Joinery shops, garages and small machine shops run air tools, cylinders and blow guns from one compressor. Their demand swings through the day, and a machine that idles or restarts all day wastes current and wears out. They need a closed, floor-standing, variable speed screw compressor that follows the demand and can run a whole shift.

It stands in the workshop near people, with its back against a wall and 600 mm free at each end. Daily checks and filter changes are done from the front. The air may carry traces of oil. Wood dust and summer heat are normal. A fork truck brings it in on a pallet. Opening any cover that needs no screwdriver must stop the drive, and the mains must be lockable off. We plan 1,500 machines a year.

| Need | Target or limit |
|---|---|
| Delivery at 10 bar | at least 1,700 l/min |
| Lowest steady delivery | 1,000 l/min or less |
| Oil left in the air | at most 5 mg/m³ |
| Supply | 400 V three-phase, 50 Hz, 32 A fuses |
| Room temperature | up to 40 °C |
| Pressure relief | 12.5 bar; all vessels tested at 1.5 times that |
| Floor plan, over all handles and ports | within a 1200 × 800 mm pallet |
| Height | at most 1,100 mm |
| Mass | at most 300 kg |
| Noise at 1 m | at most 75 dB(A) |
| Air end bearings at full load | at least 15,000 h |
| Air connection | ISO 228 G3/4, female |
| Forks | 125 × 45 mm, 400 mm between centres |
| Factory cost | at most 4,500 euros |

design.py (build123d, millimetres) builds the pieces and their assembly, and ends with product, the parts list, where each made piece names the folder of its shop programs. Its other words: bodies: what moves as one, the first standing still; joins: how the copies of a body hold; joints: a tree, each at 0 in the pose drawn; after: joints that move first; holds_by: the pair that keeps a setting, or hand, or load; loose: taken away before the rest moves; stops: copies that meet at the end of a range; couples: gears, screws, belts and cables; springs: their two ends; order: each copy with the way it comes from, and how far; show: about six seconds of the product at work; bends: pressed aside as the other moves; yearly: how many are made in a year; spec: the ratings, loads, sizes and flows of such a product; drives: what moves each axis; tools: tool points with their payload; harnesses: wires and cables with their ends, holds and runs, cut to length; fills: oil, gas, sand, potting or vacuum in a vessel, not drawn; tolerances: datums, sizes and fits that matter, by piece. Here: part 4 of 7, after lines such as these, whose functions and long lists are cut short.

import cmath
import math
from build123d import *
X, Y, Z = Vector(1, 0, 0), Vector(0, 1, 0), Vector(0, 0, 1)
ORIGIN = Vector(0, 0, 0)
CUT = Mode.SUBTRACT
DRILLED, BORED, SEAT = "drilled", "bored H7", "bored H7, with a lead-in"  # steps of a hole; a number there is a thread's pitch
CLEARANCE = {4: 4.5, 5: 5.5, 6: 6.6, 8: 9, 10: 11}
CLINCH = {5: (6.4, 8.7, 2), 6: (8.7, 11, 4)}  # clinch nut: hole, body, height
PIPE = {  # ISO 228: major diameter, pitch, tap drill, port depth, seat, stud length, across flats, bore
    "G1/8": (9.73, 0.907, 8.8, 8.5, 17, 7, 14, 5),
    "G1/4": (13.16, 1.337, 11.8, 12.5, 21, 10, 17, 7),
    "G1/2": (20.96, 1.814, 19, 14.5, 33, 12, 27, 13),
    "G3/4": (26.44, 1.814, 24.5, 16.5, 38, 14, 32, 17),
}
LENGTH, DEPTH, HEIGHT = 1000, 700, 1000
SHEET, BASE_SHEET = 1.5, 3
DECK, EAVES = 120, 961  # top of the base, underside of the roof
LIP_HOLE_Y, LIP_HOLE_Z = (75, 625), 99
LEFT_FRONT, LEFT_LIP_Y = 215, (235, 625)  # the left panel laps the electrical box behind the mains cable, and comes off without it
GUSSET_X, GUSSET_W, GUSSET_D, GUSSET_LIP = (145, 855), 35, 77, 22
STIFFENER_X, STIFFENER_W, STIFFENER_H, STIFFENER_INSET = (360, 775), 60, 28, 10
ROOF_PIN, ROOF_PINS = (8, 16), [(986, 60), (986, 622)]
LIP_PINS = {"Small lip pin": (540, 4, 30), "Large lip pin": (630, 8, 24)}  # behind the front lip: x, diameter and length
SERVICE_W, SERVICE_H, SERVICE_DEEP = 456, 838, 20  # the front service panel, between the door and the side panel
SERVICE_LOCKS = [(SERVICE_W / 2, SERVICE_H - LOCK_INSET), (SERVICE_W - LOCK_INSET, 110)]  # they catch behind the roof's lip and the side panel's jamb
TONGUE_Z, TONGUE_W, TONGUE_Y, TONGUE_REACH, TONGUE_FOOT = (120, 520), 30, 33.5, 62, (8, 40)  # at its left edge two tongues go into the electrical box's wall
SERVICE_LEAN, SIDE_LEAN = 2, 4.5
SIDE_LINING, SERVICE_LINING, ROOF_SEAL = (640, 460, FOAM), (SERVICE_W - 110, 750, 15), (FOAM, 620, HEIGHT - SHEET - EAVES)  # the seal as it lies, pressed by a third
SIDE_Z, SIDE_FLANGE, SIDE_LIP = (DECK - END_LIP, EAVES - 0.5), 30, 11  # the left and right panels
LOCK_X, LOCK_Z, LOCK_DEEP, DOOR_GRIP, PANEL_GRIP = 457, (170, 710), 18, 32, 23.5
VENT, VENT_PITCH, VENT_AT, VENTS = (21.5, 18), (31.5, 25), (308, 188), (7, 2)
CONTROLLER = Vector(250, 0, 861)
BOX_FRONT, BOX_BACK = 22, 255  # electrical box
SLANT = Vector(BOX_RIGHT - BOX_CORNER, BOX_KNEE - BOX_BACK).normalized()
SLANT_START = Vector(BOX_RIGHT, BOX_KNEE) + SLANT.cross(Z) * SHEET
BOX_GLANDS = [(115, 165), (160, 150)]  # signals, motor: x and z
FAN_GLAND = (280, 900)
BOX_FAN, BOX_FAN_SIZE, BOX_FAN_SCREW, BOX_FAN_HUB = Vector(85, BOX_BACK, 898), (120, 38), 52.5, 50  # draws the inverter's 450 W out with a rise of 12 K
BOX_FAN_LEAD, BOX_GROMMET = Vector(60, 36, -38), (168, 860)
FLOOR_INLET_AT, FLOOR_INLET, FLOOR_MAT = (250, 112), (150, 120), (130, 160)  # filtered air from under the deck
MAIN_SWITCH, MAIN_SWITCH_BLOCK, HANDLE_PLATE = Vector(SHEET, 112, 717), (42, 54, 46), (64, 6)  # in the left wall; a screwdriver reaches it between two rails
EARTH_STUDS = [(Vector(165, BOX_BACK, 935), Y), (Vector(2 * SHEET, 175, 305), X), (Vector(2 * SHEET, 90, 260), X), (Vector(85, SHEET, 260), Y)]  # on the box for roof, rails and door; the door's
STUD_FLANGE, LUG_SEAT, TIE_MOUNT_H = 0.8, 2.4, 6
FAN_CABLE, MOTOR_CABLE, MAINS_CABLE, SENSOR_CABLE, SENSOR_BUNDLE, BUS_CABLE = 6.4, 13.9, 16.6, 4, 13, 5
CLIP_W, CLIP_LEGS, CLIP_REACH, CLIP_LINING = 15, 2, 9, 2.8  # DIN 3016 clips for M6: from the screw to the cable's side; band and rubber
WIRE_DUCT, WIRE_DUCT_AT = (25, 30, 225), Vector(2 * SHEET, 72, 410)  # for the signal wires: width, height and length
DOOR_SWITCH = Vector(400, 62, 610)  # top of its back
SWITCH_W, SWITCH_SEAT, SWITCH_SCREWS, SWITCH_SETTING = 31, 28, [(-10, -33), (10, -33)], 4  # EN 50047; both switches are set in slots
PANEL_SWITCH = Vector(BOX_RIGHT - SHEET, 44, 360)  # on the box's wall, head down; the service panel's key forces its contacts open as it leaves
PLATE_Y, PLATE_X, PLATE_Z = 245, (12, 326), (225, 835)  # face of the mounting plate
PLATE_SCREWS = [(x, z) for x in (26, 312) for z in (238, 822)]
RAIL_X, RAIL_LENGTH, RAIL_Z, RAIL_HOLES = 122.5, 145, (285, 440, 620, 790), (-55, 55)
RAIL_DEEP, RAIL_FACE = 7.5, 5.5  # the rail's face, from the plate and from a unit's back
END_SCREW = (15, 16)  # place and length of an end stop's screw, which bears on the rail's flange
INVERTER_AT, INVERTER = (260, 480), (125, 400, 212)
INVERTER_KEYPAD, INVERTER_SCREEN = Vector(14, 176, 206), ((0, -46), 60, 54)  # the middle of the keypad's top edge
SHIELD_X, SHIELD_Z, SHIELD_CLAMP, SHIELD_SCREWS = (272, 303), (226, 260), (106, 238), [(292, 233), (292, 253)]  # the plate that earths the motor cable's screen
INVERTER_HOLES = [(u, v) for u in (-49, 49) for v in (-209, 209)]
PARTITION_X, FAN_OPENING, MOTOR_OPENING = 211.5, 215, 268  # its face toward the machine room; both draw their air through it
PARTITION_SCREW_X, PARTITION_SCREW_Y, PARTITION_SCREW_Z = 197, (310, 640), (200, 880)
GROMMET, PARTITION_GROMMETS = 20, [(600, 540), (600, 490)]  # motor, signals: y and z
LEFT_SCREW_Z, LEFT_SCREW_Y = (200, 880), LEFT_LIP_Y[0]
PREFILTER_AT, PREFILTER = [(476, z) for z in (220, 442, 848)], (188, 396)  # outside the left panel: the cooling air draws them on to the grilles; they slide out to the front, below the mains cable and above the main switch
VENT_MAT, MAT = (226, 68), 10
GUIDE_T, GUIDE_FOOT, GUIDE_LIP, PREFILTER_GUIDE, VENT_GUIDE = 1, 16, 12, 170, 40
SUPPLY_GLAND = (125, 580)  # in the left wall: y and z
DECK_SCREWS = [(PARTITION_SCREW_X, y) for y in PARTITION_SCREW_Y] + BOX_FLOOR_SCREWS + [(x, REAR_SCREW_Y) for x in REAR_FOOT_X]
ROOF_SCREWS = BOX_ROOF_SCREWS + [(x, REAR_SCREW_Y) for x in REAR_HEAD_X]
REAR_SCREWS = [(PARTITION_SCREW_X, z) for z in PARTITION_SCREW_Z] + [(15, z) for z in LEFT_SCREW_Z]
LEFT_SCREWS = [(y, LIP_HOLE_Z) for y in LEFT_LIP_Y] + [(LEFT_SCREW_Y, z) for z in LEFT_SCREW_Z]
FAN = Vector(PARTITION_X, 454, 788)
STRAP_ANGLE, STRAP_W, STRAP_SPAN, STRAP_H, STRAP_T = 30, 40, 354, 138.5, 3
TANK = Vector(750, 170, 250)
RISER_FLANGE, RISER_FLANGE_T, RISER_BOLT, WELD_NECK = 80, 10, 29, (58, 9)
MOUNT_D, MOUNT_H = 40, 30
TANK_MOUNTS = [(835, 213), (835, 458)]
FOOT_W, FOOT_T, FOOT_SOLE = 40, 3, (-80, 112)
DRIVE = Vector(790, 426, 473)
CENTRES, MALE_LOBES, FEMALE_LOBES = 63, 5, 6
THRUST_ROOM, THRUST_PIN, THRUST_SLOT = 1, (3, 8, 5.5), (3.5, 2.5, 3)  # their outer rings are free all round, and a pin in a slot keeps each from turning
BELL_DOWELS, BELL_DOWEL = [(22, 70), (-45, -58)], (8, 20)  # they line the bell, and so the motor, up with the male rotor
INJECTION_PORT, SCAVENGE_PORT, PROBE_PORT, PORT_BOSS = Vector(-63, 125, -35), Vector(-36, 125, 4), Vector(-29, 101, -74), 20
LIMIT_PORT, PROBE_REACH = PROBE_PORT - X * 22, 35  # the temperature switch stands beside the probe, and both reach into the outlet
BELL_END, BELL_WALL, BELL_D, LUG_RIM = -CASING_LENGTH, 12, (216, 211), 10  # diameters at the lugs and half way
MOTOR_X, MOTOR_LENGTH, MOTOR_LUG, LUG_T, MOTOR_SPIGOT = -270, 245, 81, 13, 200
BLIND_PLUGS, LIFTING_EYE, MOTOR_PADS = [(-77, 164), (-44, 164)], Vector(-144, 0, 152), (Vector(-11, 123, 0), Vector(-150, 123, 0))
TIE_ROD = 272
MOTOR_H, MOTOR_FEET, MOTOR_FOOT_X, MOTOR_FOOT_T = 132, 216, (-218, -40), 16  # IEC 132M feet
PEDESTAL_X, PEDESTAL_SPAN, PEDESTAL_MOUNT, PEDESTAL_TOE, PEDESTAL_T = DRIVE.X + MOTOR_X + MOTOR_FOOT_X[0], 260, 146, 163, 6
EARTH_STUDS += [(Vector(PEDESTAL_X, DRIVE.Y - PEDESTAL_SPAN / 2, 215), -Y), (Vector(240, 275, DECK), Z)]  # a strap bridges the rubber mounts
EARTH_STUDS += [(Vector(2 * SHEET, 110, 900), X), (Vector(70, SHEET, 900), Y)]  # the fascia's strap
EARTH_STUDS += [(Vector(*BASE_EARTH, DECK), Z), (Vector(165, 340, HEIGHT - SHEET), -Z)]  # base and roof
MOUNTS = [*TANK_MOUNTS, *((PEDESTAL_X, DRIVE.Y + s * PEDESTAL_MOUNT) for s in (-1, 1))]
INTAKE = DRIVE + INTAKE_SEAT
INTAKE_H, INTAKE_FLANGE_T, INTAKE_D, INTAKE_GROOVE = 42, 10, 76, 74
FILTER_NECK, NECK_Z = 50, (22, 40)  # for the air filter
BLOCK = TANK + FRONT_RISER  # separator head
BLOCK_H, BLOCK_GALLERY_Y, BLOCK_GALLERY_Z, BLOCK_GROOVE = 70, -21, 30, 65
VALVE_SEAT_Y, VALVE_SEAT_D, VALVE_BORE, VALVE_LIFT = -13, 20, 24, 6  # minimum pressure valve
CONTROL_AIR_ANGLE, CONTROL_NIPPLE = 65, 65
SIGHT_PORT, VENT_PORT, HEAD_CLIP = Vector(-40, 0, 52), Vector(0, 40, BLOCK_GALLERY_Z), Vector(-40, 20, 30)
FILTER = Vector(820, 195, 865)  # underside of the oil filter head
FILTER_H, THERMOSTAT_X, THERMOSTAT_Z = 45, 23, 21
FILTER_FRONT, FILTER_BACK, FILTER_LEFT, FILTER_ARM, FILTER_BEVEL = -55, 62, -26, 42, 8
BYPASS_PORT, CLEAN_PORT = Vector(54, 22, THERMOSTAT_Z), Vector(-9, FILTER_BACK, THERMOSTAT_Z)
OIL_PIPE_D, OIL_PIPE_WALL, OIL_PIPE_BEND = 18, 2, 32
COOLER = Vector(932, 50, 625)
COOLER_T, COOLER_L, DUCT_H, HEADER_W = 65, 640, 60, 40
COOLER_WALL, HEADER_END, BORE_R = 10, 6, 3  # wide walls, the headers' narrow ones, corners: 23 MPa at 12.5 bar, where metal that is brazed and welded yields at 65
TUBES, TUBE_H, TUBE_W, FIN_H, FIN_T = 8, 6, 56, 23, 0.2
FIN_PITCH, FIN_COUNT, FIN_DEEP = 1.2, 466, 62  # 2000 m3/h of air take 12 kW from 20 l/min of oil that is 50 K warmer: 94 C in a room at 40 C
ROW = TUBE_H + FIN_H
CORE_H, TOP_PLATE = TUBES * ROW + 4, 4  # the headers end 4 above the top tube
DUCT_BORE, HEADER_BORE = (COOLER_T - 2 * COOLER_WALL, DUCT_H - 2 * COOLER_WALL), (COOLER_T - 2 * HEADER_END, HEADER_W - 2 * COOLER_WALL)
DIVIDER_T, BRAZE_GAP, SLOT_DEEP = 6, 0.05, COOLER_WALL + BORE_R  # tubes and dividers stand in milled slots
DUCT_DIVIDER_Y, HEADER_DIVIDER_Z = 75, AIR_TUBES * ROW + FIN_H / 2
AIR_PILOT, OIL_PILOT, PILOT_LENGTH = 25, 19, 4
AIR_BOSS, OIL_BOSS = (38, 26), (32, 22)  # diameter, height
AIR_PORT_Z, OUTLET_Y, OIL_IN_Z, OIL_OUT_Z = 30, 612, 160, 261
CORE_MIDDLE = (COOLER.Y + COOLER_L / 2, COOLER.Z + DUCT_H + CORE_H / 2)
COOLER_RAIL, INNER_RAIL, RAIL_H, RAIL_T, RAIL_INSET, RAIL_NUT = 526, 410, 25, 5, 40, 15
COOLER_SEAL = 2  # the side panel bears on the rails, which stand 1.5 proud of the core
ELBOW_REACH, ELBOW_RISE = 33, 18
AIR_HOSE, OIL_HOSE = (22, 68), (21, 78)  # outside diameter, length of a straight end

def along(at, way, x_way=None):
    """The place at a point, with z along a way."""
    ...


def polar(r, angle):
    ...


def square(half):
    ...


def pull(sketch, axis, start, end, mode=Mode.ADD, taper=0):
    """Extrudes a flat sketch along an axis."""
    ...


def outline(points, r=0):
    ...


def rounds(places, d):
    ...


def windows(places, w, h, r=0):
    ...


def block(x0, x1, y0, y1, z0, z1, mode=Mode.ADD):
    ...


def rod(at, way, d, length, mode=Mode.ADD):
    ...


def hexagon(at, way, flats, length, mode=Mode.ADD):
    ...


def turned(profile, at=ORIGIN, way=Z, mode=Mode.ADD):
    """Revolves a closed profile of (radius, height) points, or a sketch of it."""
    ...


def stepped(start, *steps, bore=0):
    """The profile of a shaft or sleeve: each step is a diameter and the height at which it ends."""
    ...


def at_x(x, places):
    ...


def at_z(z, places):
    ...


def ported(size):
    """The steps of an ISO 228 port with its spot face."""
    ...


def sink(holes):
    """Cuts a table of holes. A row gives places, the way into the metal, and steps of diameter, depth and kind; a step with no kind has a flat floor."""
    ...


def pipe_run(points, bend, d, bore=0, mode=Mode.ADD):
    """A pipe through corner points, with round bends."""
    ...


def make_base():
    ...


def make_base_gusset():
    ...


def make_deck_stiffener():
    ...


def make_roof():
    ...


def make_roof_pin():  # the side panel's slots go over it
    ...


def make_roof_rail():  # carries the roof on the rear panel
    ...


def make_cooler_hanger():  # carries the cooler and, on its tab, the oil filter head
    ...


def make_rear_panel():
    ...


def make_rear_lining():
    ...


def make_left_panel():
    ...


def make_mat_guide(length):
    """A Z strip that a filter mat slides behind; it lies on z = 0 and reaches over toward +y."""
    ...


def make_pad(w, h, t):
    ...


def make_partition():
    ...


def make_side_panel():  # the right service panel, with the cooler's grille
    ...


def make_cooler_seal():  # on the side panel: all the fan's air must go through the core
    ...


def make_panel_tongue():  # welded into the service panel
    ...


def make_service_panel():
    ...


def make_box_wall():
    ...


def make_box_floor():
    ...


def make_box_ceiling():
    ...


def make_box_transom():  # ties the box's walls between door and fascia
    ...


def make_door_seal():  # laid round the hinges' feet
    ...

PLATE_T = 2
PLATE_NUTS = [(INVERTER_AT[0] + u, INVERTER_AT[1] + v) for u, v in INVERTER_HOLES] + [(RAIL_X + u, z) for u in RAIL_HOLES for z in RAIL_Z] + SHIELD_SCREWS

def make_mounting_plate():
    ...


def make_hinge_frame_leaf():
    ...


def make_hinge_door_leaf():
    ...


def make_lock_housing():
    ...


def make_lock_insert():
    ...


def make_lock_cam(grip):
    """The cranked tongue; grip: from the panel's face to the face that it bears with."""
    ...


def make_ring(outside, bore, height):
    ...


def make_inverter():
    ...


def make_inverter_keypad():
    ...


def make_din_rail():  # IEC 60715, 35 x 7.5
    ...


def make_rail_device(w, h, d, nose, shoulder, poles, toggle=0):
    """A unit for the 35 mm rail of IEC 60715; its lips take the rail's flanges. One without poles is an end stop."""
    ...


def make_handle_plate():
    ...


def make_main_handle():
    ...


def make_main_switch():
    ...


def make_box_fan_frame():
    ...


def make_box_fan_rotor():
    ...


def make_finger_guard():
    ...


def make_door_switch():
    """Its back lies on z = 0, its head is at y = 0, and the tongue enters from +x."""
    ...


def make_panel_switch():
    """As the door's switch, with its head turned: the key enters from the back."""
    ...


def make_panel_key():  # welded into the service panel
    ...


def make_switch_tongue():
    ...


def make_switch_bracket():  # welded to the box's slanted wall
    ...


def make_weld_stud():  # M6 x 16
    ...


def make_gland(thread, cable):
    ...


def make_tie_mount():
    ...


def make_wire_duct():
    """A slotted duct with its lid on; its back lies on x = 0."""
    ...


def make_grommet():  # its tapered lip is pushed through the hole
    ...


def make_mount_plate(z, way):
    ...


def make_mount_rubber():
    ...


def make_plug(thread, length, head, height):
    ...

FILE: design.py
# ================================================================ cooler
DUCT_HOLES = [
    (at_z(DUCT_H, [(COOLER_T / 2, y) for y in (HEADER_W / 2, COOLER_L - HEADER_W / 2)]), -Z, (HEADER_BORE[1], COOLER_WALL, DRILLED)),
    ([Vector(0, HEADER_W / 2, AIR_PORT_Z)], X, (AIR_PILOT, COOLER_WALL, DRILLED)),
    ([Vector(COOLER_T, OUTLET_Y, AIR_PORT_Z)], -X, (AIR_PILOT, COOLER_WALL, DRILLED)),
]
TUBE_ROWS, TUBE_R, TUBE_SEAT = [ROW * (k + 1) - TUBE_H / 2 for k in range(TUBES)], 2.5, SLOT_DEEP - 0.5
TUBE_Y = HEADER_W - TUBE_SEAT, COOLER_L - HEADER_W + TUBE_SEAT
OIL_PORTS, AIR_PORTS, PORT_WEB = (1, 51, 3.4), (12, 3.2, 3.4), 1.2  # number, width and height of a tube's ports; the air tube's webs tie its faces
TUBE_SIZING = 0.4  # an oil tube comes so much higher, and is rolled down on to its inner fin, so that every crest is brazed and ties the faces
AIR_FIN, INNER_FIN = (FIN_PITCH, FIN_COUNT, FIN_H, FIN_DEEP), (0.9, 56, OIL_PORTS[2], TUBE_Y[1] - TUBE_Y[0])  # pitch, walls, height and length
FLUTE, CROSS_FLUTE = 0.8, 3  # depth of the headers' flutes; width of those that run across
FLUTE_X, FLUTE_Y = (18, 33, 48, 58), (-9, 0, 9)


def duct_section():
    middle = [(COOLER_T / 2, DUCT_H / 2)]
    with BuildSketch() as section:
        add(windows(middle, COOLER_T, DUCT_H))
        add(windows(middle, *DUCT_BORE, BORE_R), mode=CUT)
    return section.sketch


def make_cooler_duct():
    """The air duct under the core: in at the front, up through the air tube, and out at the back."""
    with BuildPart() as duct:
        pull(duct_section(), "y", 0, COOLER_L)
        pull(windows([(0, DUCT_DIVIDER_Y)], 2 * SLOT_DEEP, DIVIDER_T + 2 * BRAZE_GAP), "z", 0, DUCT_H, CUT)
        sink(DUCT_HOLES)
    return duct.part


def bore_plug(bore, at):
    return windows([at], *(side - 2 * BRAZE_GAP for side in bore), BORE_R)


def make_duct_plate():
    with BuildPart() as plate:
        pull(bore_plug(DUCT_BORE, (0, 0)), "z", 0, DIVIDER_T)
    return plate.part


def make_duct_divider():  # pushed in through the duct's slot, which its head fills
    with BuildPart() as divider:
        pull(bore_plug(DUCT_BORE, (COOLER_T / 2, 0)), "z", -DIVIDER_T / 2, DIVIDER_T / 2)
        block(0, SLOT_DEEP, -DUCT_H / 2, DUCT_H / 2, -DIVIDER_T / 2, DIVIDER_T / 2)
    return divider.part


def header_section(side):
    """side: the way along y in which the tubes leave it."""
    with BuildSketch() as section:
        add(windows([(COOLER_T / 2, 0)], COOLER_T, HEADER_W))
        add(windows([(COOLER_T / 2, 0)], *HEADER_BORE, BORE_R), mode=CUT)
        add(windows([(x, -side * HEADER_W / 2) for x in FLUTE_X] + [(COOLER_T, y) for y in FLUTE_Y], 2 * FLUTE, 2 * FLUTE), mode=CUT)
    return section.sketch


def tube_slot(z):
    return windows([(COOLER_T / 2, z)], TUBE_W + 2 * BRAZE_GAP, TUBE_H + 2 * BRAZE_GAP, TUBE_R + BRAZE_GAP)


def header_ports(side):
    return [([Z * (z - DUCT_H) for z in ([OIL_OUT_Z] if side > 0 else [OIL_IN_Z, OIL_OUT_Z])], X, (OIL_PILOT, HEADER_END + BORE_R, DRILLED))]


def make_cooler_header(side):
    half = HEADER_W / 2
    with BuildPart() as header:
        pull(header_section(side), "z", 0, CORE_H)
        pull(windows([(-side * half, z) for z in TUBE_ROWS[:-1]], 2 * FLUTE, CROSS_FLUTE), "x", 0, COOLER_T, CUT)
        pull(windows([(COOLER_T, z) for z in TUBE_ROWS[:-1]], 2 * FLUTE, CROSS_FLUTE), "y", -half, half, CUT)
        for z in TUBE_ROWS:
            pull(tube_slot(z), "y", side * (half - SLOT_DEEP), side * half, CUT)
        pull(windows([(side * half, HEADER_DIVIDER_Z)], 2 * SLOT_DEEP, DIVIDER_T + 2 * BRAZE_GAP), "x", 0, COOLER_T, CUT)
        sink(header_ports(side))
    return header.part


def make_header_divider():  # parts the oil from the air; pushed in through the header's slot, which its head fills
    half, faces = HEADER_W / 2, (-DIVIDER_T / 2, DIVIDER_T / 2)
    with BuildPart() as divider:
        pull(bore_plug(HEADER_BORE, (COOLER_T / 2, 0)), "z", *faces)
        block(0, COOLER_T, half - SLOT_DEEP, half, *faces)
        pull(windows([(COOLER_T, y) for y in FLUTE_Y], 2 * FLUTE, 2 * FLUTE), "z", *faces, CUT)
    return divider.part


def tube_section(ports, higher=0):
    count, width, height = ports
    with BuildSketch() as section:
        RectangleRounded(TUBE_W, TUBE_H + higher, TUBE_R)
        with GridLocations(width + PORT_WEB, 0, count, 1):
            Rectangle(width, height + higher, mode=CUT)
    return section.sketch


def make_cooler_tube(ports, higher=0):
    with BuildPart() as tube:
        pull(tube_section(ports, higher), "y", *TUBE_Y)
    return tube.part


def make_fin(pitch, walls, height, length):
    """A folded strip: its walls follow each other along x."""
    faces = [], []
    for k in range(walls):
        x, rising = (k - (walls - 1) / 2) * pitch, 1 if k % 2 == 0 else -1
        for face, s in zip(faces, (-1, 1)):
            low, high = (FIN_T, height) if s < 0 else (0, height - FIN_T)
            start, end = (low, high)[::rising]
            face += [(x + s * rising * FIN_T / 2, z) for z in (start if k else 0, end if k < walls - 1 else height * (rising > 0))]
    with BuildPart() as fin:
        pull(outline(faces[0] + faces[1][::-1]), "y", 0, length)
    return fin.part


def make_cooler_top():
    with BuildPart() as top:
        block(0, COOLER_T, 0, COOLER_L, 0, TOP_PLATE)
        block(0, COOLER_T, HEADER_W + 0.1, COOLER_L - HEADER_W - 0.1, TUBES * ROW - CORE_H, 0)
    return top.part


def make_cooler_boss(body, size, pilot):
    d, height = body
    with BuildPart() as socket:
        turned(stepped(-PILOT_LENGTH, (pilot - 0.1, 0), (d, height), bore=pilot - 5))
        chamfer(socket.edges().group_by(Axis.Z)[-1].sort_by(SortBy.RADIUS)[-1], 1)
        sink([([Z * height], -Z, *ported(size))])
    return socket.part


def nut_holes(length):
    return [(at_x(0, [(s * (length / 2 - RAIL_INSET), RAIL_NUT) for s in (-1, 1)]), X, (CLINCH[6][0], RAIL_T, DRILLED))]


def make_cooler_rail(length):
    with BuildPart() as rail:
        block(0, RAIL_T, -length / 2, length / 2, 0, RAIL_H)
        sink(nut_holes(length))
    return rail.part


# ================================================================ fittings, sensors and hoses: each stands on its port, z outward
def stud(size, collar=7):
    """The threaded end and hexagon of a fitting."""
    d, length, flats = PIPE[size][0], *PIPE[size][5:7]
    rod(ORIGIN, -Z, d, length)
    hexagon(ORIGIN, Z, flats, collar)


def passage(size, top):
    rod((0, 0, top), -Z, PIPE[size][7], top + PIPE[size][5], CUT)


def make_nipple(size):
    with BuildPart() as nipple:
        stud(size)
        rod((0, 0, 7), Z, PIPE[size][0], PIPE[size][5] + 1)
        passage(size, 30)
    return nipple.part


def make_elbow():
    d, length, bore = PIPE["G1/2"][0], PIPE["G1/2"][5], PIPE["G1/2"][7]
    with BuildPart() as elbow:
        block(-13, ELBOW_RISE - 1, -11, 11, ELBOW_REACH - 12, ELBOW_REACH + 12)
        chamfer(elbow.edges().filter_by(Axis.X) + elbow.edges().group_by(Axis.X)[0], 4)
        stud("G1/2", 6)
        rod(ORIGIN, Z, 20, ELBOW_REACH - 6)
        rod((0, 0, ELBOW_REACH), X, d, ELBOW_RISE + length)
        passage("G1/2", ELBOW_REACH + 6)
        rod((0, 0, ELBOW_REACH), X, bore - 1, 40, CUT)
    return elbow.part


def make_pipe_union():
    with BuildPart() as union:
        stud("G1/2", 8)
        rod(ORIGIN, Z, 26, 14)
        hexagon((0, 0, 13), Z, 30, 17)
        rod((0, 0, 6), Z, OIL_PIPE_D, 24, CUT)
        passage("G1/2", 6)
    return union.part


def make_hose_end(size, hose):
    d, length = hose
    with BuildPart() as end:
        hexagon(ORIGIN, Z, PIPE[size][6] - 1, 23)
        turned(stepped(23, (d - 1, 28), (d + 4.5, length)))
        turned(stepped(0, (PIPE[size][0], PIPE[size][5]), (d - 8, length - 30), (d, length)), mode=CUT)
    return end.part


BEND_REACH, BEND_DROP = 74, 85  # of the air hose's swept end


def make_hose_bend():
    d = AIR_HOSE[0]
    with BuildPart() as end:
        hexagon(ORIGIN, Z, PIPE["G3/4"][6] - 1, 20)
        turned(stepped(0, (PIPE["G3/4"][0], PIPE["G3/4"][5]), (14, 20)), mode=CUT)
        pipe_run([(0, 0, 20), (0, 0, BEND_REACH), (38, 0, BEND_REACH)], 36, 19, 14)
        turned(stepped(38, (d + 3, 46), (d, 48), (d + 5, BEND_DROP), bore=14), (0, 0, BEND_REACH), X)
        rod((BEND_DROP, 0, BEND_REACH), -X, d, 30, CUT)
    return end.part

def make_hose(d, leaves, points, arrives):
    """A hose from ferrule to ferrule; it goes 30 into each, and the origin is its first point."""
    points = [Vector(p) - Vector(points[0]) for p in points]
    ways = [leaves, *(((b - a).normalized() * (c - b).length + (c - b).normalized() * (b - a).length).normalized() for a, b, c in zip(points, points[1:], points[2:])), arrives]
    with BuildLine() as path:
        Line(leaves * -30, ORIGIN)
        for a, b, u, v in zip(points, points[1:], ways, ways[1:]):  # two tangent arcs from point to point
            lean = (b - a).dot(u + v)
            arm = (b - a).length ** 2 / (lean + math.sqrt(lean**2 + 2 * (1 - u.dot(v)) * (b - a).length ** 2))
            middle = (a + b + (u - v) * arm) / 2
            TangentArc(a, middle, tangent=u)
            TangentArc(middle, b, tangent=(middle - a - u * arm).normalized())
        Line(points[-1], points[-1] + arrives * 30)
    with BuildPart() as hose:
        with BuildSketch(Plane(along(leaves * -30, leaves))):
            Circle(d / 2)
            Circle(d / 2 - 4, mode=CUT)
        sweep(path=path.wire())
    return hose.part


def make_filler_tee():
    d = PIPE["G1/2"][0]
    with BuildPart() as tee:
        turned(stepped(-PIPE["G1/2"][5], (d, 4), (23, 36), (26, 50)))
        turned(stepped(0, (20, 14), (26, 28)), (0, 0, 20), X)
        turned(stepped(-12, (14, 38), (d, 50)), mode=CUT)
        turned(stepped(0, (13, 16), (d, 28)), (0, 0, 20), X, CUT)
    return tee.part


def make_filler_cap():
    with BuildPart() as cap:
        rod(ORIGIN, -Z, PIPE["G1/2"][0], 10)
        hexagon(ORIGIN, Z, 32, 9)
    return cap.part


def make_test_plug():  # DIN 910
    with BuildPart() as plug:
        turned(stepped(-PIPE["G1/8"][5], (PIPE["G1/8"][0], 0), (14, 3)))
        hexagon(Z * 3, Z, 10, 6)
    return plug.part


def make_sight_glass():
    with BuildPart() as glass:
        rod(ORIGIN, -Z, PIPE["G1/2"][0], 10)
        hexagon(ORIGIN, Z, 26, 8)
        turned(stepped(8, (24, 10), bore=17))
        pull(rounds([(0, 0)] + [polar(5.6, 60 * k) for k in range(6)], 4), "z", 5, 8, CUT)  # reflector behind the pane
    return glass.part


def make_switch_elbow():
    d = PIPE["G1/4"][0]
    with BuildPart() as elbow:
        turned(stepped(-PIPE["G1/4"][5], (d, 4), (15, 20)))
        turned([(0, -9), (5, -9), (9, -4), (9, 14), (0, 14)], (0, 0, 20), X)
        hexagon((14, 0, 20), X, 20, 19)
        passage("G1/4", 22)
        turned(stepped(0, (6, 22), (d, 33)), (0, 0, 20), X, CUT)
    return elbow.part


def make_pressure_switch():
    with BuildPart() as switch:
        turned(stepped(-PIPE["G1/4"][5], (PIPE["G1/4"][0], 0), (15, 6), (38, 33)))
        pull(windows([(-8, 0), (8, 0)], 0.8, 6.3), "z", 33, 43)
    return switch.part


def make_drain_valve():
    with BuildPart() as valve:
        stud("G1/4", 4)
        hexagon((0, 0, 4), Z, 19, 28)
        turned(stepped(32, (15, 35), (19, 37)))
        hexagon((0, 0, 37), Z, 17, 7)  # its blanking plug
        passage("G1/4", 32)
        rod((0, 0, 14), X, 7.1, 20, CUT)
        with Locations((0, 0, 14)):
            Sphere(6.55, mode=CUT)
    return valve.part


def make_drain_handle():
    with BuildPart() as handle:
        with Locations((0, 0, 14)):
            Sphere(6.5)
        rod((0, 0, 14), X, 7, 16)
        pull(windows([(0, 21)], 10, 26, 3), "x", 15, 22)
        rod((0, -7, 14), Y, 6, 14, CUT)
    return handle.part


def make_sensor_tee():
    with BuildPart() as tee:
        stud("G1/4", 8)
        rod(ORIGIN, Z, 14, 24)
        hexagon((0, 0, 22), Z, 17, 32)
        rod((0, 0, 42), X, 17, 16)
        turned(stepped(-10, (6, 46), (PIPE["G1/8"][0], 54)), mode=CUT)
        turned(stepped(0, (5, 5.5), (PIPE["G1/4"][0], 16)), (0, 0, 42), X, CUT)
    return tee.part


def make_control_nipple():
    with BuildPart() as nipple:
        turned(stepped(-PIPE["G1/8"][5], (PIPE["G1/8"][0], 0), (13, CONTROL_NIPPLE)))
        hexagon(Z * CONTROL_NIPPLE, -Z, PIPE["G1/8"][6], 10)
        rod(Z * CONTROL_NIPPLE, -Z, PIPE["G1/8"][0], 8, CUT)
        passage("G1/8", CONTROL_NIPPLE)
    return nipple.part


def make_transducer():
    with BuildPart() as sensor:
        stud("G1/4", 2)
        hexagon((0, 0, 2), Z, 21, 7)
        turned(stepped(9, (18, 17), (15, 24)))
        rod((0, 0, 24), -Z, 3, 8, CUT)
    return sensor.part


def make_transducer_plug():
    with BuildPart() as plug:
        pull(windows([(0, 0)], 27, 27, 3), "z", 17, 46)
        turned(stepped(17, (15.2, 24.2), (3.4, 43), (6, 46)), mode=CUT)
    return plug.part


def make_push_in_elbow():
    with BuildPart() as elbow:
        stud("G1/8", 8)
        rod(ORIGIN, Z, 11, 26)
        rod((0, 0, 20), X, 11.5, 20)
        passage("G1/8", 22)
        rod((0, 0, 20), X, 4, 20, CUT)
    return elbow.part


def make_scavenge_valve():
    """Sight glass, orifice and check valve of the oil return, on its swan neck; x is up."""
    with BuildPart() as valve:
        stud("G1/8", 6)
        pipe_run([(0, 0, 6), (0, 0, 51), (61, 0, 51), (61, 0, 27)], 9, 8)
        turned(stepped(16, (12, 22), (15, 48), (12, 67)), (0, 0, 25), X)
        rod((26, 0, 25), Y, 10, 16)
        passage("G1/8", 5)
    return valve.part


def make_safety_valve():
    with BuildPart() as valve:
        stud("G1/4", 8)
        turned(stepped(8, (18, 26), (5, 33)))
        with Locations(along((0, 0, 42), X)):
            Torus(10, 0.8)
        passage("G1/4", 10)
    return valve.part


def make_solenoid_valve(exhaust):
    with BuildPart() as valve:
        stud("G1/8", 5)
        block(-9, 11, -11, 11, 5, 27)
        pull(windows([(0, 17)], 22, 22, 3), "x", 11, 42)  # coil
        turned(stepped(11, (11, 22), bore=6), Z * 16, Y)  # push-in port
        passage("G1/8", 8)
        if exhaust:  # the third port, through the coil
            turned(stepped(42, (8, 46), bore=2), Z * 17, X)
    return valve.part


def make_silencer():
    with BuildPart() as silencer:
        turned([(2, -11), (3, -11), (3, 2), (6, 2), (5, 22), (0, 22), (0, 19), (2, 19)])
    return silencer.part


def make_temperature_probe():
    with BuildPart() as probe:
        stud("G1/8", 7)
        turned(stepped(-PROBE_REACH, (5, 0), (10, 20)))
    return probe.part


def make_temperature_switch():
    with BuildPart() as switch:
        stud("G1/8", 7)
        turned(stepped(-PROBE_REACH, (6, 0), (13, 22)))
    return switch.part


def make_o_ring(bore, cord):
    with BuildPart() as ring:
        Torus((bore + cord) / 2, cord / 2)
    return ring.part


# ================================================================ fasteners
def make_button_screw(d, length):  # ISO 7380
    head, height, key = {5: (9.5, 2.75, 3), 6: (10.5, 3.3, 4)}[d]
    with BuildSketch() as profile:
        with BuildLine():
            Polyline((0.4 * d, height), (0, height), (0, -length), (d / 2, -length), (d / 2, 0), (head / 2, 0), (head / 2, 0.5))
            RadiusArc((0.4 * d, height), (head / 2, 0.5), d)
        make_face()
    with BuildPart() as screw:
        turned(profile.sketch)
        hexagon((0, 0, height), -Z, key, 2, CUT)
    return screw.part


def make_pan_screw(d, length):  # ISO 7045
    head, height = {5: (9.5, 3.7)}[d]
    with BuildPart() as screw:
        turned(stepped(-length, (d, 0), (head, height)))
        fillet(screw.edges().group_by(Axis.Z)[-1], 2)
        for turn in (0, 90):
            extrude(Rot(0, 0, turn) * (Plane.XZ * outline([(-d / 2, height), (0, 0.5), (d / 2, height)])), 0.5, both=True, mode=CUT)
    return screw.part


def make_cap_screw(d, length):  # ISO 4762
    head, key = {3: (5.5, 2.5), 4: (7, 3), 5: (8.5, 4), 6: (10, 5), 8: (13, 6)}[d]
    with BuildPart() as screw:
        turned(stepped(-length, (d, 0), (head, d)))
        chamfer(screw.edges().group_by(Axis.Z)[-1], d / 10)
        hexagon((0, 0, d), -Z, key, 0.55 * d, CUT)
    return screw.part


def make_hex_bolt(d, length):  # ISO 4017
    flats, height = {8: (13, 5.3), 10: (16, 6.4)}[d]
    with BuildPart() as bolt:
        hexagon(ORIGIN, Z, flats, height)
        rod(ORIGIN, -Z, d, length)
    return bolt.part


def make_threaded_rod(d, length):
    with BuildPart() as stud_rod:
        rod(ORIGIN, -Z, d, length)
    return stud_rod.part


def make_nut(d, flats, height):
    with BuildPart() as nut:
        hexagon(ORIGIN, Z, flats, height)
        rod(ORIGIN, Z, d, height, CUT)
    return nut.part


def make_clinch_nut(d):
    hole, body, height = CLINCH[d]
    with BuildPart() as nut:
        turned(stepped(-0.9, (hole, 0), (body, height), bore=d))
    return nut.part


def make_tapping_screw(d, length):
    with BuildPart() as screw:
        turned([(0, -length), (0.1 * d, -length), (d / 2, 0.8 * d - length), (d / 2, 0), (0.95 * d, 0), (0.95 * d, 0.5 * d), (0.6 * d, 0.83 * d), (0, 0.83 * d)])
    return screw.part


def make_set_screw(d, length):  # ISO 4026
    with BuildPart() as screw:
        rod(ORIGIN, -Z, d, length)
        hexagon(ORIGIN, -Z, d / 2, 0.6 * d, CUT)
    return screw.part


# ================================================================ places
def on_male(x):
    return along(DRIVE + (x, 0, 0), X)


def on_female(x):
    return along(DRIVE + (x, CENTRES, 0), X)


def on_plate(x, z, out=0):
    return along((x, PLATE_Y - out, z), -Y)


def on_front(x, z):
    return along((x, 0, z), -Y)


def guide_places(w, h):
    """Below a filter mat and at both its sides: it slides in from above. The prefilters are turned, and slide in from the front."""
    return [Pos(0, -h / 2), Pos(w / 2, 0) * Rot(0, 0, 90), Pos(-w / 2, 0) * Rot(0, 0, -90)]


def lip_pin(name):
    x, d, length = LIP_PINS[name]
    return along((x, BOX_FRONT + SHEET + d / 2, EAVES - 4), -Z) * make_ring(d, 0, length)


def leaning(x, deep, height, angle, foot):
    cos, sin = polar(1, angle)
    return Pos(x, DEPTH + deep * cos + height * sin, foot * sin) * Rot(angle, 0, 0)


def clip(name):
    return along(*(CLIPS | ROOF_CLIPS)[name][:3])


def branch(at, way, side):
    """Where a hose's nut meets the elbow that stands in a port."""
    return at + way * ELBOW_REACH + side * ELBOW_RISE


RAIL_UNITS = {  # width, height, depth, height of the front, depth of the shoulders, poles, and the size of a toggle
    "End stop": (8, 44, 28, 20, 20, 0), "Main earth terminal": (10.2, 47.7, 42, 33.4, 31.5, 1),
    "Control terminal": (5.2, 47.7, 42, 33.4, 31.5, 1), "Earth terminal": (5.2, 47.7, 42, 33.4, 31.5, 1),
    "Main breaker": (53.4, 85, 68, 45, 44, 3, 7), "Control breaker": (35.6, 85, 68, 45, 44, 2, 7), "Fan breaker": (53.4, 85, 68, 45, 44, 3, 7),
    "Line contactor": (55, 114, 130, 68.4, 91, 3), "Fan contactor": (45, 58, 73, 34.8, 51.1, 3),
    "Power supply": (40, 125, 113, 110, 100, 6), "Safety relay": (45, 100, 115, 80, 95, 6),
}
RAIL_ROWS = (  # from the left, lowest rail first
    ["End stop", *["Main earth terminal"] * 2, *["Control terminal"] * 14, "End stop"],
    ["End stop", "Main breaker", "Line contactor", "End stop"],
    ["End stop", "Earth terminal", "Control breaker", "Power supply", "Safety relay", "End stop"],
    ["End stop", "Fan breaker", "Fan contactor", "Earth terminal", "End stop"],
)


def rail_spots():
    """Each unit on the rails by its copy's name, with its middle: x and z."""
    spots = {}
    for row, z in zip(RAIL_ROWS, RAIL_Z):
        x = RAIL_X - RAIL_LENGTH / 2 + 3
        for name in row:
            number = 1 + sum(copy.startswith(name) for copy in spots)
            spots[f"{name}-{number}"] = (x + RAIL_UNITS[name][0] / 2, z)
            x += RAIL_UNITS[name][0]
    return spots


def on_rails(name):
    device = make_rail_device(*RAIL_UNITS[name])
    return [on_plate(*spot, RAIL_DEEP - RAIL_FACE) * device for copy, spot in rail_spots().items() if copy.startswith(name)]


SIDE_PANEL = leaning(675, SIDE_FLANGE, SIDE_Z[1] - SIDE_Z[0], SIDE_LEAN, SHEET) * Rot(0, 0, 90) * Pos(0, 0, -SIDE_Z[0])
SERVICE_PANEL = leaning(104, 4.5, SERVICE_LOCKS[0][1] + 12, SERVICE_LEAN, -2 * SHEET)
VALVE_SEAT = BLOCK + (0, VALVE_SEAT_Y, BLOCK_GALLERY_Z)
THERMOSTAT = FILTER + (THERMOSTAT_X, FILTER_BACK, THERMOSTAT_Z)
AIR_OUT = BLOCK + (RISER_FLANGE / 2, BLOCK_GALLERY_Y, BLOCK_GALLERY_Z)
SENSOR_TEE = AIR_OUT - X * RISER_FLANGE
FRONT_HEADER, REAR_HEADER = COOLER + Y * HEADER_W / 2, COOLER + Y * (COOLER_L - HEADER_W / 2)
COOLER_AIR_IN = FRONT_HEADER + (-AIR_BOSS[1], 0, AIR_PORT_Z)
COOLER_OIL_IN = REAR_HEADER + (-OIL_BOSS[1], 0, OIL_IN_Z)
COOLER_BYPASS = REAR_HEADER + (-OIL_BOSS[1], 0, OIL_OUT_Z)
COOLER_OIL_OUT = FRONT_HEADER + (-OIL_BOSS[1], 0, OIL_OUT_Z)
OUTLET = COOLER + (COOLER_T + AIR_BOSS[1], OUTLET_Y, AIR_PORT_Z)  # G3/4 port for the air line
BYPASS_DROOP = 30  # both elbows point down, so the hose hangs in a bow and can shorten under pressure
BYPASS_WAYS = [Y.rotate(Axis.X, angle) for angle in (-BYPASS_DROOP, BYPASS_DROOP)]  # from the filter head, and into the cooler
ELBOWS = [(TANK, -Y, Z), (COOLER_OIL_IN, -X, -Z), (COOLER_BYPASS, -X, -BYPASS_WAYS[1]), (FILTER + BYPASS_PORT, X, BYPASS_WAYS[0]), (DRIVE + INJECTION_PORT, Y, Z)]  # port, way out, way of the branch
TIE_MOUNTS = {  # what it is stuck on, seat, way out, way of the cable
    **{f"{name} {k}": ("Base-1", Vector(x, y, DECK), Z, -Y) for name, (x, _) in zip(("sensors", "motor"), BOX_GLANDS) for k, y in ((1, 505), (2, 405))},
    "sensors": ("Partition-1", Vector(PARTITION_X - SHEET, 635, 330), -X, -Z),
    **{f"bus {k}": ("Box wall-1", SLANT_START - SLANT * 175 + Z * (865 - 145 * k), SLANT.cross(Z), -Z) for k in (1, 2, 3, 4)},
    **{f"stop {k}": ("Box wall-1", SLANT_START - SLANT * 70 + Z * z, SLANT.cross(Z), Z) for k, z in ((1, 540), (2, 685))},
    **{f"feed {k}": ("Box wall-1", Vector(2 * SHEET, 185, z), X, -Z) for k, z in ((1, 720), (2, 572), (3, 424))},
    "mains earth": ("Box wall-1", Vector(2 * SHEET, 145, 430), X, -Z), "loom": ("Box wall-1", Vector(2 * SHEET, WIRE_DUCT_AT.Y, 685), X, -Z),
    "fan 3": ("Mounting plate-1", Vector(255, PLATE_Y, 800), -Y, -Z),
    "box fan 1": ("Mounting plate-1", Vector(210, PLATE_Y, 800), -Y, -Z), "box fan 2": ("Mounting plate-1", Vector(160, PLATE_Y, 715), -Y, -X),
    "branch": ("Mounting plate-1", Vector(30, PLATE_Y, 615), -Y, Z),
    **{f"torque {k}": ("Mounting plate-1", Vector(183, PLATE_Y, z), -Y, -Z) for k, z in ((1, 512), (2, 368), (3, 240))},
}
CLIPS = {  # the screw's seat, way out, way to the loop, the loop's bore and wall
    "screen": (Vector(SHIELD_X[0], *SHIELD_CLAMP), -X, -Y, 14, 1),
    "head": (BLOCK + HEAD_CLIP, -X, -Z, 8, CLIP_LINING),
    **{f"motor {name}": (DRIVE + X * MOTOR_X + at, Y, -Z, SENSOR_BUNDLE, CLIP_LINING) for name, at in zip(("front", "back"), MOTOR_PADS)},
}
ROOF_CLIPS = {  # on weld studs, they keep the fan's cable out of the wheel
    f"fan {k}": (Vector(x, y, HEIGHT - SHEET - STUD_FLANGE), -Z, side, FAN_CABLE, CLIP_LINING) for k, x, y, side in ((1, 402, 425, -X), (2, 315, 347, -Y))
}
NIPPLE = 8  # from a nipple's seat to the hose's nut
HOSES = {  # diameter, the way it leaves, points, the way it arrives
    "Air hose": (AIR_HOSE[0], -Z, [COOLER_AIR_IN - (NIPPLE + BEND_REACH, 0, BEND_DROP), (953, 146, 461), (949, 186, 454), AIR_OUT + X * (NIPPLE + AIR_HOSE[1])], -X),  # no bend under 3 diameters
    "Oil hose": (OIL_HOSE[0], Z, [branch(*ELBOWS[0]) + Z * OIL_HOSE[1], (757, 148, 423), (783, 191, 506), (822, 263, 557), (879, 386, 562), (914, 517, 551), (910, 610, 578), (888, 658, 633),
                                  branch(*ELBOWS[1]) - Z * OIL_HOSE[1]], Z),
    "Bypass hose": (OIL_HOSE[0], BYPASS_WAYS[0], [branch(*ELBOWS[3]) + BYPASS_WAYS[0] * OIL_HOSE[1], branch(*ELBOWS[2]) - BYPASS_WAYS[1] * OIL_HOSE[1]], BYPASS_WAYS[1]),
    "Injection hose": (OIL_HOSE[0], Y, [FILTER + CLEAN_PORT + Y * (NIPPLE + OIL_HOSE[1]), (797, 445, 872), (752, 546, 785), (730, 573, 650), branch(*ELBOWS[4]) + Z * OIL_HOSE[1]], -Z),
}

if __name__ == "__main__":
    screw, clinch = make_button_screw(6, 12), make_clinch_nut(6)
    small_screw, fascia_screw, small_clinch, plate_screw = make_button_screw(5, 8), make_pan_screw(5, 30), make_clinch_nut(5), make_button_screw(6, 8)
    gusset, stiffener = make_base_gusset(), make_deck_stiffener()
    mount_foot, mount_top, mount_rubber, m8_nut = make_mount_plate(0, Z), make_mount_plate(MOUNT_H, -Z), make_mount_rubber(), make_nut(8, 13, 9.2)
    roof_pin, standoff, fascia_spacer = make_roof_pin(), make_ring(CLINCH[6][0], 6, 8), make_ring(10, CLEARANCE[5], BOX_FRONT - SHEET)
    prefilter_guide, vent_guide = make_mat_guide(PREFILTER_GUIDE), make_mat_guide(VENT_GUIDE)
    frame_leaf, door_leaf, hinge_screw = make_hinge_frame_leaf(), make_hinge_door_leaf(), make_cap_screw(4, 6)
    lock_housing, lock_insert, lock_nut = make_lock_housing(), make_lock_insert(), make_nut(22, 27, 5)
    door_cam, panel_cam = make_lock_cam(DOOR_GRIP), make_lock_cam(PANEL_GRIP)
    bezel_screw, board_screw = make_tapping_screw(3.5, 13), make_tapping_screw(2.9, 9.5)
    din_rail, gland, gland_nut, grommet, tie_mount = make_din_rail(), make_gland(25, 14), make_nut(25, 30, 5), make_grommet(), make_tie_mount()
    cover_screw, m8_screw, m5_screw = make_cap_screw(8, 70), make_cap_screw(8, 25), make_cap_screw(5, 12)
    tie_rod, end_screw, plug_screw = make_threaded_rod(8, TIE_ROD), make_set_screw(4, END_SCREW[1]), make_cap_screw(3, 25)
    intake_screw, cap_screw, head_screw = make_cap_screw(8, 22), make_cap_screw(5, 16), make_cap_screw(6, 16)
    box_fan_screw, switch_screw, m4_washer, m4_nut = make_cap_screw(4, 50), make_cap_screw(4, 40), make_ring(9, 4.3, 0.8), make_nut(4, 7, 5)
    weld_stud, washer, earth_nut = make_weld_stud(), make_ring(12, 6.4, 1.6), make_nut(6, 10, 7)
    front_bolt, rear_bolt, foot_bolt = make_hex_bolt(8, 20), make_hex_bolt(10, 22), make_hex_bolt(10, 35)
    foot_washer, foot_nut, dowel = make_ring(20, 10.5, 2), make_nut(10, 16, 9), make_ring(6, 0, 16)
    bell_dowel, thrust_pin = make_ring(BELL_DOWEL[0], 0, BELL_DOWEL[1]), make_ring(THRUST_PIN[0], 0, THRUST_PIN[1])
    cooler_tube, cooler_fin, inner_fin, cooler_rail = make_cooler_tube(OIL_PORTS), make_fin(*AIR_FIN), make_fin(*INNER_FIN), make_cooler_rail(COOLER_RAIL)
    duct_plate, divider = make_duct_plate(), make_header_divider()
    air_boss, oil_boss = make_cooler_boss(AIR_BOSS, "G3/4", AIR_PILOT), make_cooler_boss(OIL_BOSS, "G1/2", OIL_PILOT)
    elbow, union, air_nipple, oil_end = make_elbow(), make_pipe_union(), make_nipple("G3/4"), make_hose_end("G1/2", OIL_HOSE)
    plug, push_in, set_screw = make_plug(PIPE["G1/8"][0], 7, 14, 4), make_push_in_elbow(), make_set_screw(6, 10)

    door_switch, panel_switch, main_switch, inverter = along(DOOR_SWITCH, -X, -Y), along(PANEL_SWITCH, -X), along(MAIN_SWITCH, -X), on_plate(*INVERTER_AT)
    switch_seats = [(door_switch, BASE_SHEET), (panel_switch, SHEET)]
    earth_studs = [along(at, way) for at, way in EARTH_STUDS]
    prefilters = [along((0, *at), -X, -Z) for at in PREFILTER_AT]
    vent, floor_inlet = along((VENT_AT[0], SHEET, VENT_AT[1]), Y, -X), along((*FLOOR_INLET_AT, DECK + SHEET), Z, Y)
    fan = along(FAN, X) * Rot(0, 0, STRAP_ANGLE)
    face, behind = along(CONTROLLER, -Y), along(CONTROLLER, Y)
    seal = on_male(BELL_END - BELL_WALL)
    valve, thermostat = along(VALVE_SEAT, -Y), along(THERMOSTAT, -Y)
    separator, oil_filter = Pos(BLOCK + Z * BLOCK_H), along(FILTER, -Z)
    intake_cap, blow_down = Pos(INTAKE + Z * INTAKE_H), along(BLOCK + VENT_PORT, Y, -X)
    air_filter, transducer = intake_cap * Pos(0, 0, NECK_Z[0]), Pos(SENSOR_TEE + (-42, 0, 16))
    core = COOLER + (COOLER_T / 2, 0, DUCT_H)
    rails = Vector(LENGTH - SHEET - RAIL_T, CORE_MIDDLE[0], COOLER.Z)
    feet = [(PEDESTAL_X, DRIVE.Y + s * MOTOR_FEET / 2) for s in (-1, 1)]
    locks = [on_front(LOCK_X, z) for z in LOCK_Z] + [SERVICE_PANEL * on_front(x, z) for x, z in SERVICE_LOCKS]

    assembly = Compound(children=[
        Location() * make_base(),  # Base-1
        Pos(GUSSET_X[1], BASE_SHEET, BASE_SHEET) * gusset,  # Base gusset-1
        Pos(GUSSET_X[0], BASE_SHEET, DECK - BASE_SHEET) * Rot(0, 180, 0) * gusset,  # Base gusset-2
        Pos(GUSSET_X[1], DEPTH - BASE_SHEET, DECK - BASE_SHEET) * Rot(180, 0, 0) * gusset,  # Base gusset-3
        Pos(GUSSET_X[0], DEPTH - BASE_SHEET, BASE_SHEET) * Rot(0, 0, 180) * gusset,  # Base gusset-4
        *[Pos(x, 0, DECK - BASE_SHEET) * stiffener for x in STIFFENER_X],  # Deck stiffener
        *[along((x + s * (SHEET + BASE_SHEET), y, LIP_HOLE_Z), X * s) * clinch for x, s, places in ((0, 1, LEFT_LIP_Y), (LENGTH, -1, LIP_HOLE_Y)) for y in places],  # Base nut
        *[along((LENGTH - SHEET, y, LIP_HOLE_Z), X) * screw for y in LIP_HOLE_Y],  # Side screw
        *[along((x, y, DECK - BASE_SHEET), -Z) * clinch for x, y in DECK_SCREWS],  # Deck nut
        *[Pos(x, y, DECK) * mount_foot for x, y in MOUNTS],  # Mount foot
        *[Pos(x, y, DECK) * mount_rubber for x, y in MOUNTS],  # Mount rubber
        *[Pos(x, y, DECK) * mount_top for x, y in MOUNTS],  # Mount top
        *[along((x, y, DECK - BASE_SHEET), -Z) * m8_nut for x, y in MOUNTS],  # Mount nut
        *[Pos(x, y, DECK + MOUNT_H + (FOOT_T if (x, y) in TANK_MOUNTS else PEDESTAL_T)) * m8_nut for x, y in MOUNTS],  # Mount nut

        Location() * make_roof(),  # Roof-1
        Location() * make_roof_rail(),  # Roof rail-1
        Location() * make_cooler_hanger(),  # Cooler hanger-1
        Pos(PARTITION_X, 360, EAVES) * make_pad(*ROOF_SEAL),  # Roof seal-1
        *[Pos(x, y, EAVES + SHEET) * roof_pin for x, y in ROOF_PINS],  # Roof pin
        lip_pin("Small lip pin"),  # Small lip pin-1
        lip_pin("Large lip pin"),  # Large lip pin-1
        *[Pos(x, y, EAVES + SHEET) * clinch for x, y in ROOF_SCREWS],  # Roof nut
        *[along((x, y, EAVES - SHEET), -Z) * screw for x, y in ROOF_SCREWS],  # Roof screw
        Location() * make_rear_panel(),  # Rear panel-1
        Location() * make_rear_lining(),  # Rear lining-1
        *[Pos(x, y, DECK + SHEET) * screw for x, y in DECK_SCREWS],  # Deck screw
        *[along((x, DEPTH, z), Y) * screw for x, z in REAR_SCREWS],  # Rear screw
        Location() * make_left_panel(),  # Left panel-1
        *[along((x, DEPTH - 2 * SHEET, z), -Y) * clinch for x, z in REAR_SCREWS[2:]],  # Left panel nut
        *[along((0, y, z), -X) * screw for y, z in LEFT_SCREWS],  # Left screw
        *[prefilter * place * prefilter_guide for prefilter in prefilters for place in guide_places(*PREFILTER)],  # Prefilter guide
        *[prefilter * make_pad(*PREFILTER, MAT) for prefilter in prefilters],  # Prefilter mat
        Location() * make_partition(),  # Partition-1
        *[along((PARTITION_SCREW_X, y, z), way) * clinch for y, way in ((BOX_BACK + SHEET, Y), (DEPTH - 2 * SHEET, -Y)) for z in PARTITION_SCREW_Z],  # Partition nut
        *[along((PARTITION_SCREW_X, BOX_BACK - SHEET, z), -Y) * screw for z in PARTITION_SCREW_Z],  # Partition screw
        *[along((PARTITION_X - SHEET, y, z), -X) * grommet for y, z in PARTITION_GROMMETS],  # Grommet
        *[along(at, way, cable.cross(way)) * tie_mount for _, at, way, cable in TIE_MOUNTS.values()],  # Tie mount
        SIDE_PANEL * make_side_panel(),  # Side panel-1
        SIDE_PANEL * along((-SHEET, DEPTH / 2, 360), -X) * make_pad(*SIDE_LINING),  # Side lining-1
        SIDE_PANEL * Pos(-SHEET - COOLER_SEAL, 0, 0) * make_cooler_seal(),  # Cooler seal-1
        SERVICE_PANEL * make_service_panel(),  # Service panel-1
        *[SERVICE_PANEL * Pos(0, 0, z) * make_panel_tongue() for z in TONGUE_Z],  # Panel tongue
        SERVICE_PANEL * along((SERVICE_W / 2 - 12, SHEET, 380), Y) * make_pad(*SERVICE_LINING),  # Service lining-1

        Location() * make_box_wall(),  # Box wall-1
        Pos(0, 0, DECK) * make_box_floor(),  # Box floor-1
        Pos(0, 0, EAVES - SHEET) * make_box_ceiling(),  # Box ceiling-1
        Location() * make_box_transom(),  # Box transom-1
        Location() * make_door_seal(),  # Door seal-1
        *[along((2 * SHEET, LEFT_SCREW_Y, z), X) * clinch for z in LEFT_SCREW_Z],  # Box nut
        *[along((x, BOX_BACK, z), -Y) * standoff for x, z in PLATE_SCREWS],  # Plate standoff
        along((SHEET, *SUPPLY_GLAND), -X) * make_gland(25, MAINS_CABLE),  # Mains gland-1
        along((BOX_GLANDS[1][0], BOX_BACK, BOX_GLANDS[1][1]), Y) * gland,  # Gland-1
        along((BOX_GLANDS[0][0], BOX_BACK, BOX_GLANDS[0][1]), Y) * make_gland(25, SENSOR_BUNDLE),  # Signal gland-1
        along((2 * SHEET, *SUPPLY_GLAND), X) * gland_nut,  # Gland nut-1
        *[along((x, BOX_BACK - SHEET, z), -Y) * gland_nut for x, z in BOX_GLANDS],  # Gland nut
        along((FAN_GLAND[0], BOX_BACK, FAN_GLAND[1]), Y) * make_gland(16, FAN_CABLE),  # Fan gland-1
        along((FAN_GLAND[0], BOX_BACK - SHEET, FAN_GLAND[1]), -Y) * make_nut(16, 22, 5),  # Fan gland nut-1
        along(BOX_FAN, Y) * make_box_fan_frame(),  # Box fan frame-1
        along(BOX_FAN, Y) * make_box_fan_rotor(),  # Box fan rotor-1
        along(BOX_FAN + Y * BOX_FAN_SIZE[1], Y) * make_finger_guard(),  # Finger guard-1
        *[along(BOX_FAN + (u, -SHEET, v), -Y) * box_fan_screw for u, v in square(BOX_FAN_SCREW)],  # Box fan screw
        *[along(BOX_FAN + (u, BOX_FAN_SIZE[1] + SHEET, v), Y) * m4_nut for u, v in square(BOX_FAN_SCREW)],  # Box fan nut
        along((BOX_GROMMET[0], BOX_BACK, BOX_GROMMET[1]), Y) * grommet,  # Grommet-3
        Location() * make_switch_bracket(),  # Switch bracket-1
        door_switch * make_door_switch(),  # Door switch-1
        door_switch * make_switch_tongue(),  # Switch tongue-1
        panel_switch * make_panel_switch(),  # Panel switch-1
        SERVICE_PANEL * make_panel_key(),  # Panel key-1

        *[place * Pos(u, v, SWITCH_SEAT) * switch_screw for place in (door_switch, panel_switch) for u, v in SWITCH_SCREWS],  # Switch screw
        *[place * along((u, v, -t), -Z) * m4_washer for place, t in switch_seats for u, v in SWITCH_SCREWS],  # Switch washer
        *[place * along((u, v, -t - 0.8), -Z) * m4_nut for place, t in switch_seats for u, v in SWITCH_SCREWS],  # Switch nut
        main_switch * make_main_switch(),  # Main switch-1
        main_switch * make_handle_plate(),  # Handle plate-1
        main_switch * make_main_handle(),  # Main handle-1
        *[place * weld_stud for place in earth_studs],  # Earth stud
        *[place * Pos(0, 0, STUD_FLANGE) * washer for place in earth_studs],  # Earth washer
        *[place * Pos(0, 0, LUG_SEAT + 1) * earth_nut for place in earth_studs],  # Earth nut
        Pos(WIRE_DUCT_AT) * make_wire_duct(),  # Wire duct-1
        Pos(0, PLATE_Y, 0) * make_mounting_plate(),  # Mounting plate-1
        *[along((x, PLATE_Y + PLATE_T, z), Y) * small_clinch for x, z in PLATE_NUTS],  # Plate nut
        *[on_plate(x, z) * plate_screw for x, z in PLATE_SCREWS],  # Plate screw
        *[on_plate(RAIL_X, z) * din_rail for z in RAIL_Z],  # DIN rail
        *[on_plate(RAIL_X + u, z, 1) * small_screw for z in RAIL_Z for u in RAIL_HOLES],  # Rail screw
        *on_rails("End stop"),  # End stop
        *[on_plate(x, z + END_SCREW[0], RAIL_DEEP + END_SCREW[1]) * end_screw for copy, (x, z) in rail_spots().items() if copy.startswith("End stop")],  # End screw
        *on_rails("Main earth terminal"),  # Main earth terminal
        *on_rails("Control terminal"),  # Control terminal
        *on_rails("Earth terminal"),  # Earth terminal
        *on_rails("Main breaker"),  # Main breaker
        *on_rails("Line contactor"),  # Line contactor
        *on_rails("Fan contactor"),  # Fan contactor
        *on_rails("Control breaker"),  # Control breaker
        *on_rails("Power supply"),  # Power supply
        *on_rails("Safety relay"),  # Safety relay
        *on_rails("Fan breaker"),  # Fan breaker
        inverter * make_inverter(),  # Inverter-1
        inverter * Pos(INVERTER_KEYPAD) * make_inverter_keypad(),  # Inverter keypad-1
        inverter * Pos(INVERTER_KEYPAD + (*INVERTER_SCREEN[0], 4)) * make_pad(*INVERTER_SCREEN[1:], 0.8),  # Inverter window-1
        *[on_plate(INVERTER_AT[0] + u, INVERTER_AT[1] + v, 2) * small_screw for u, v in INVERTER_HOLES],  # Inverter screw
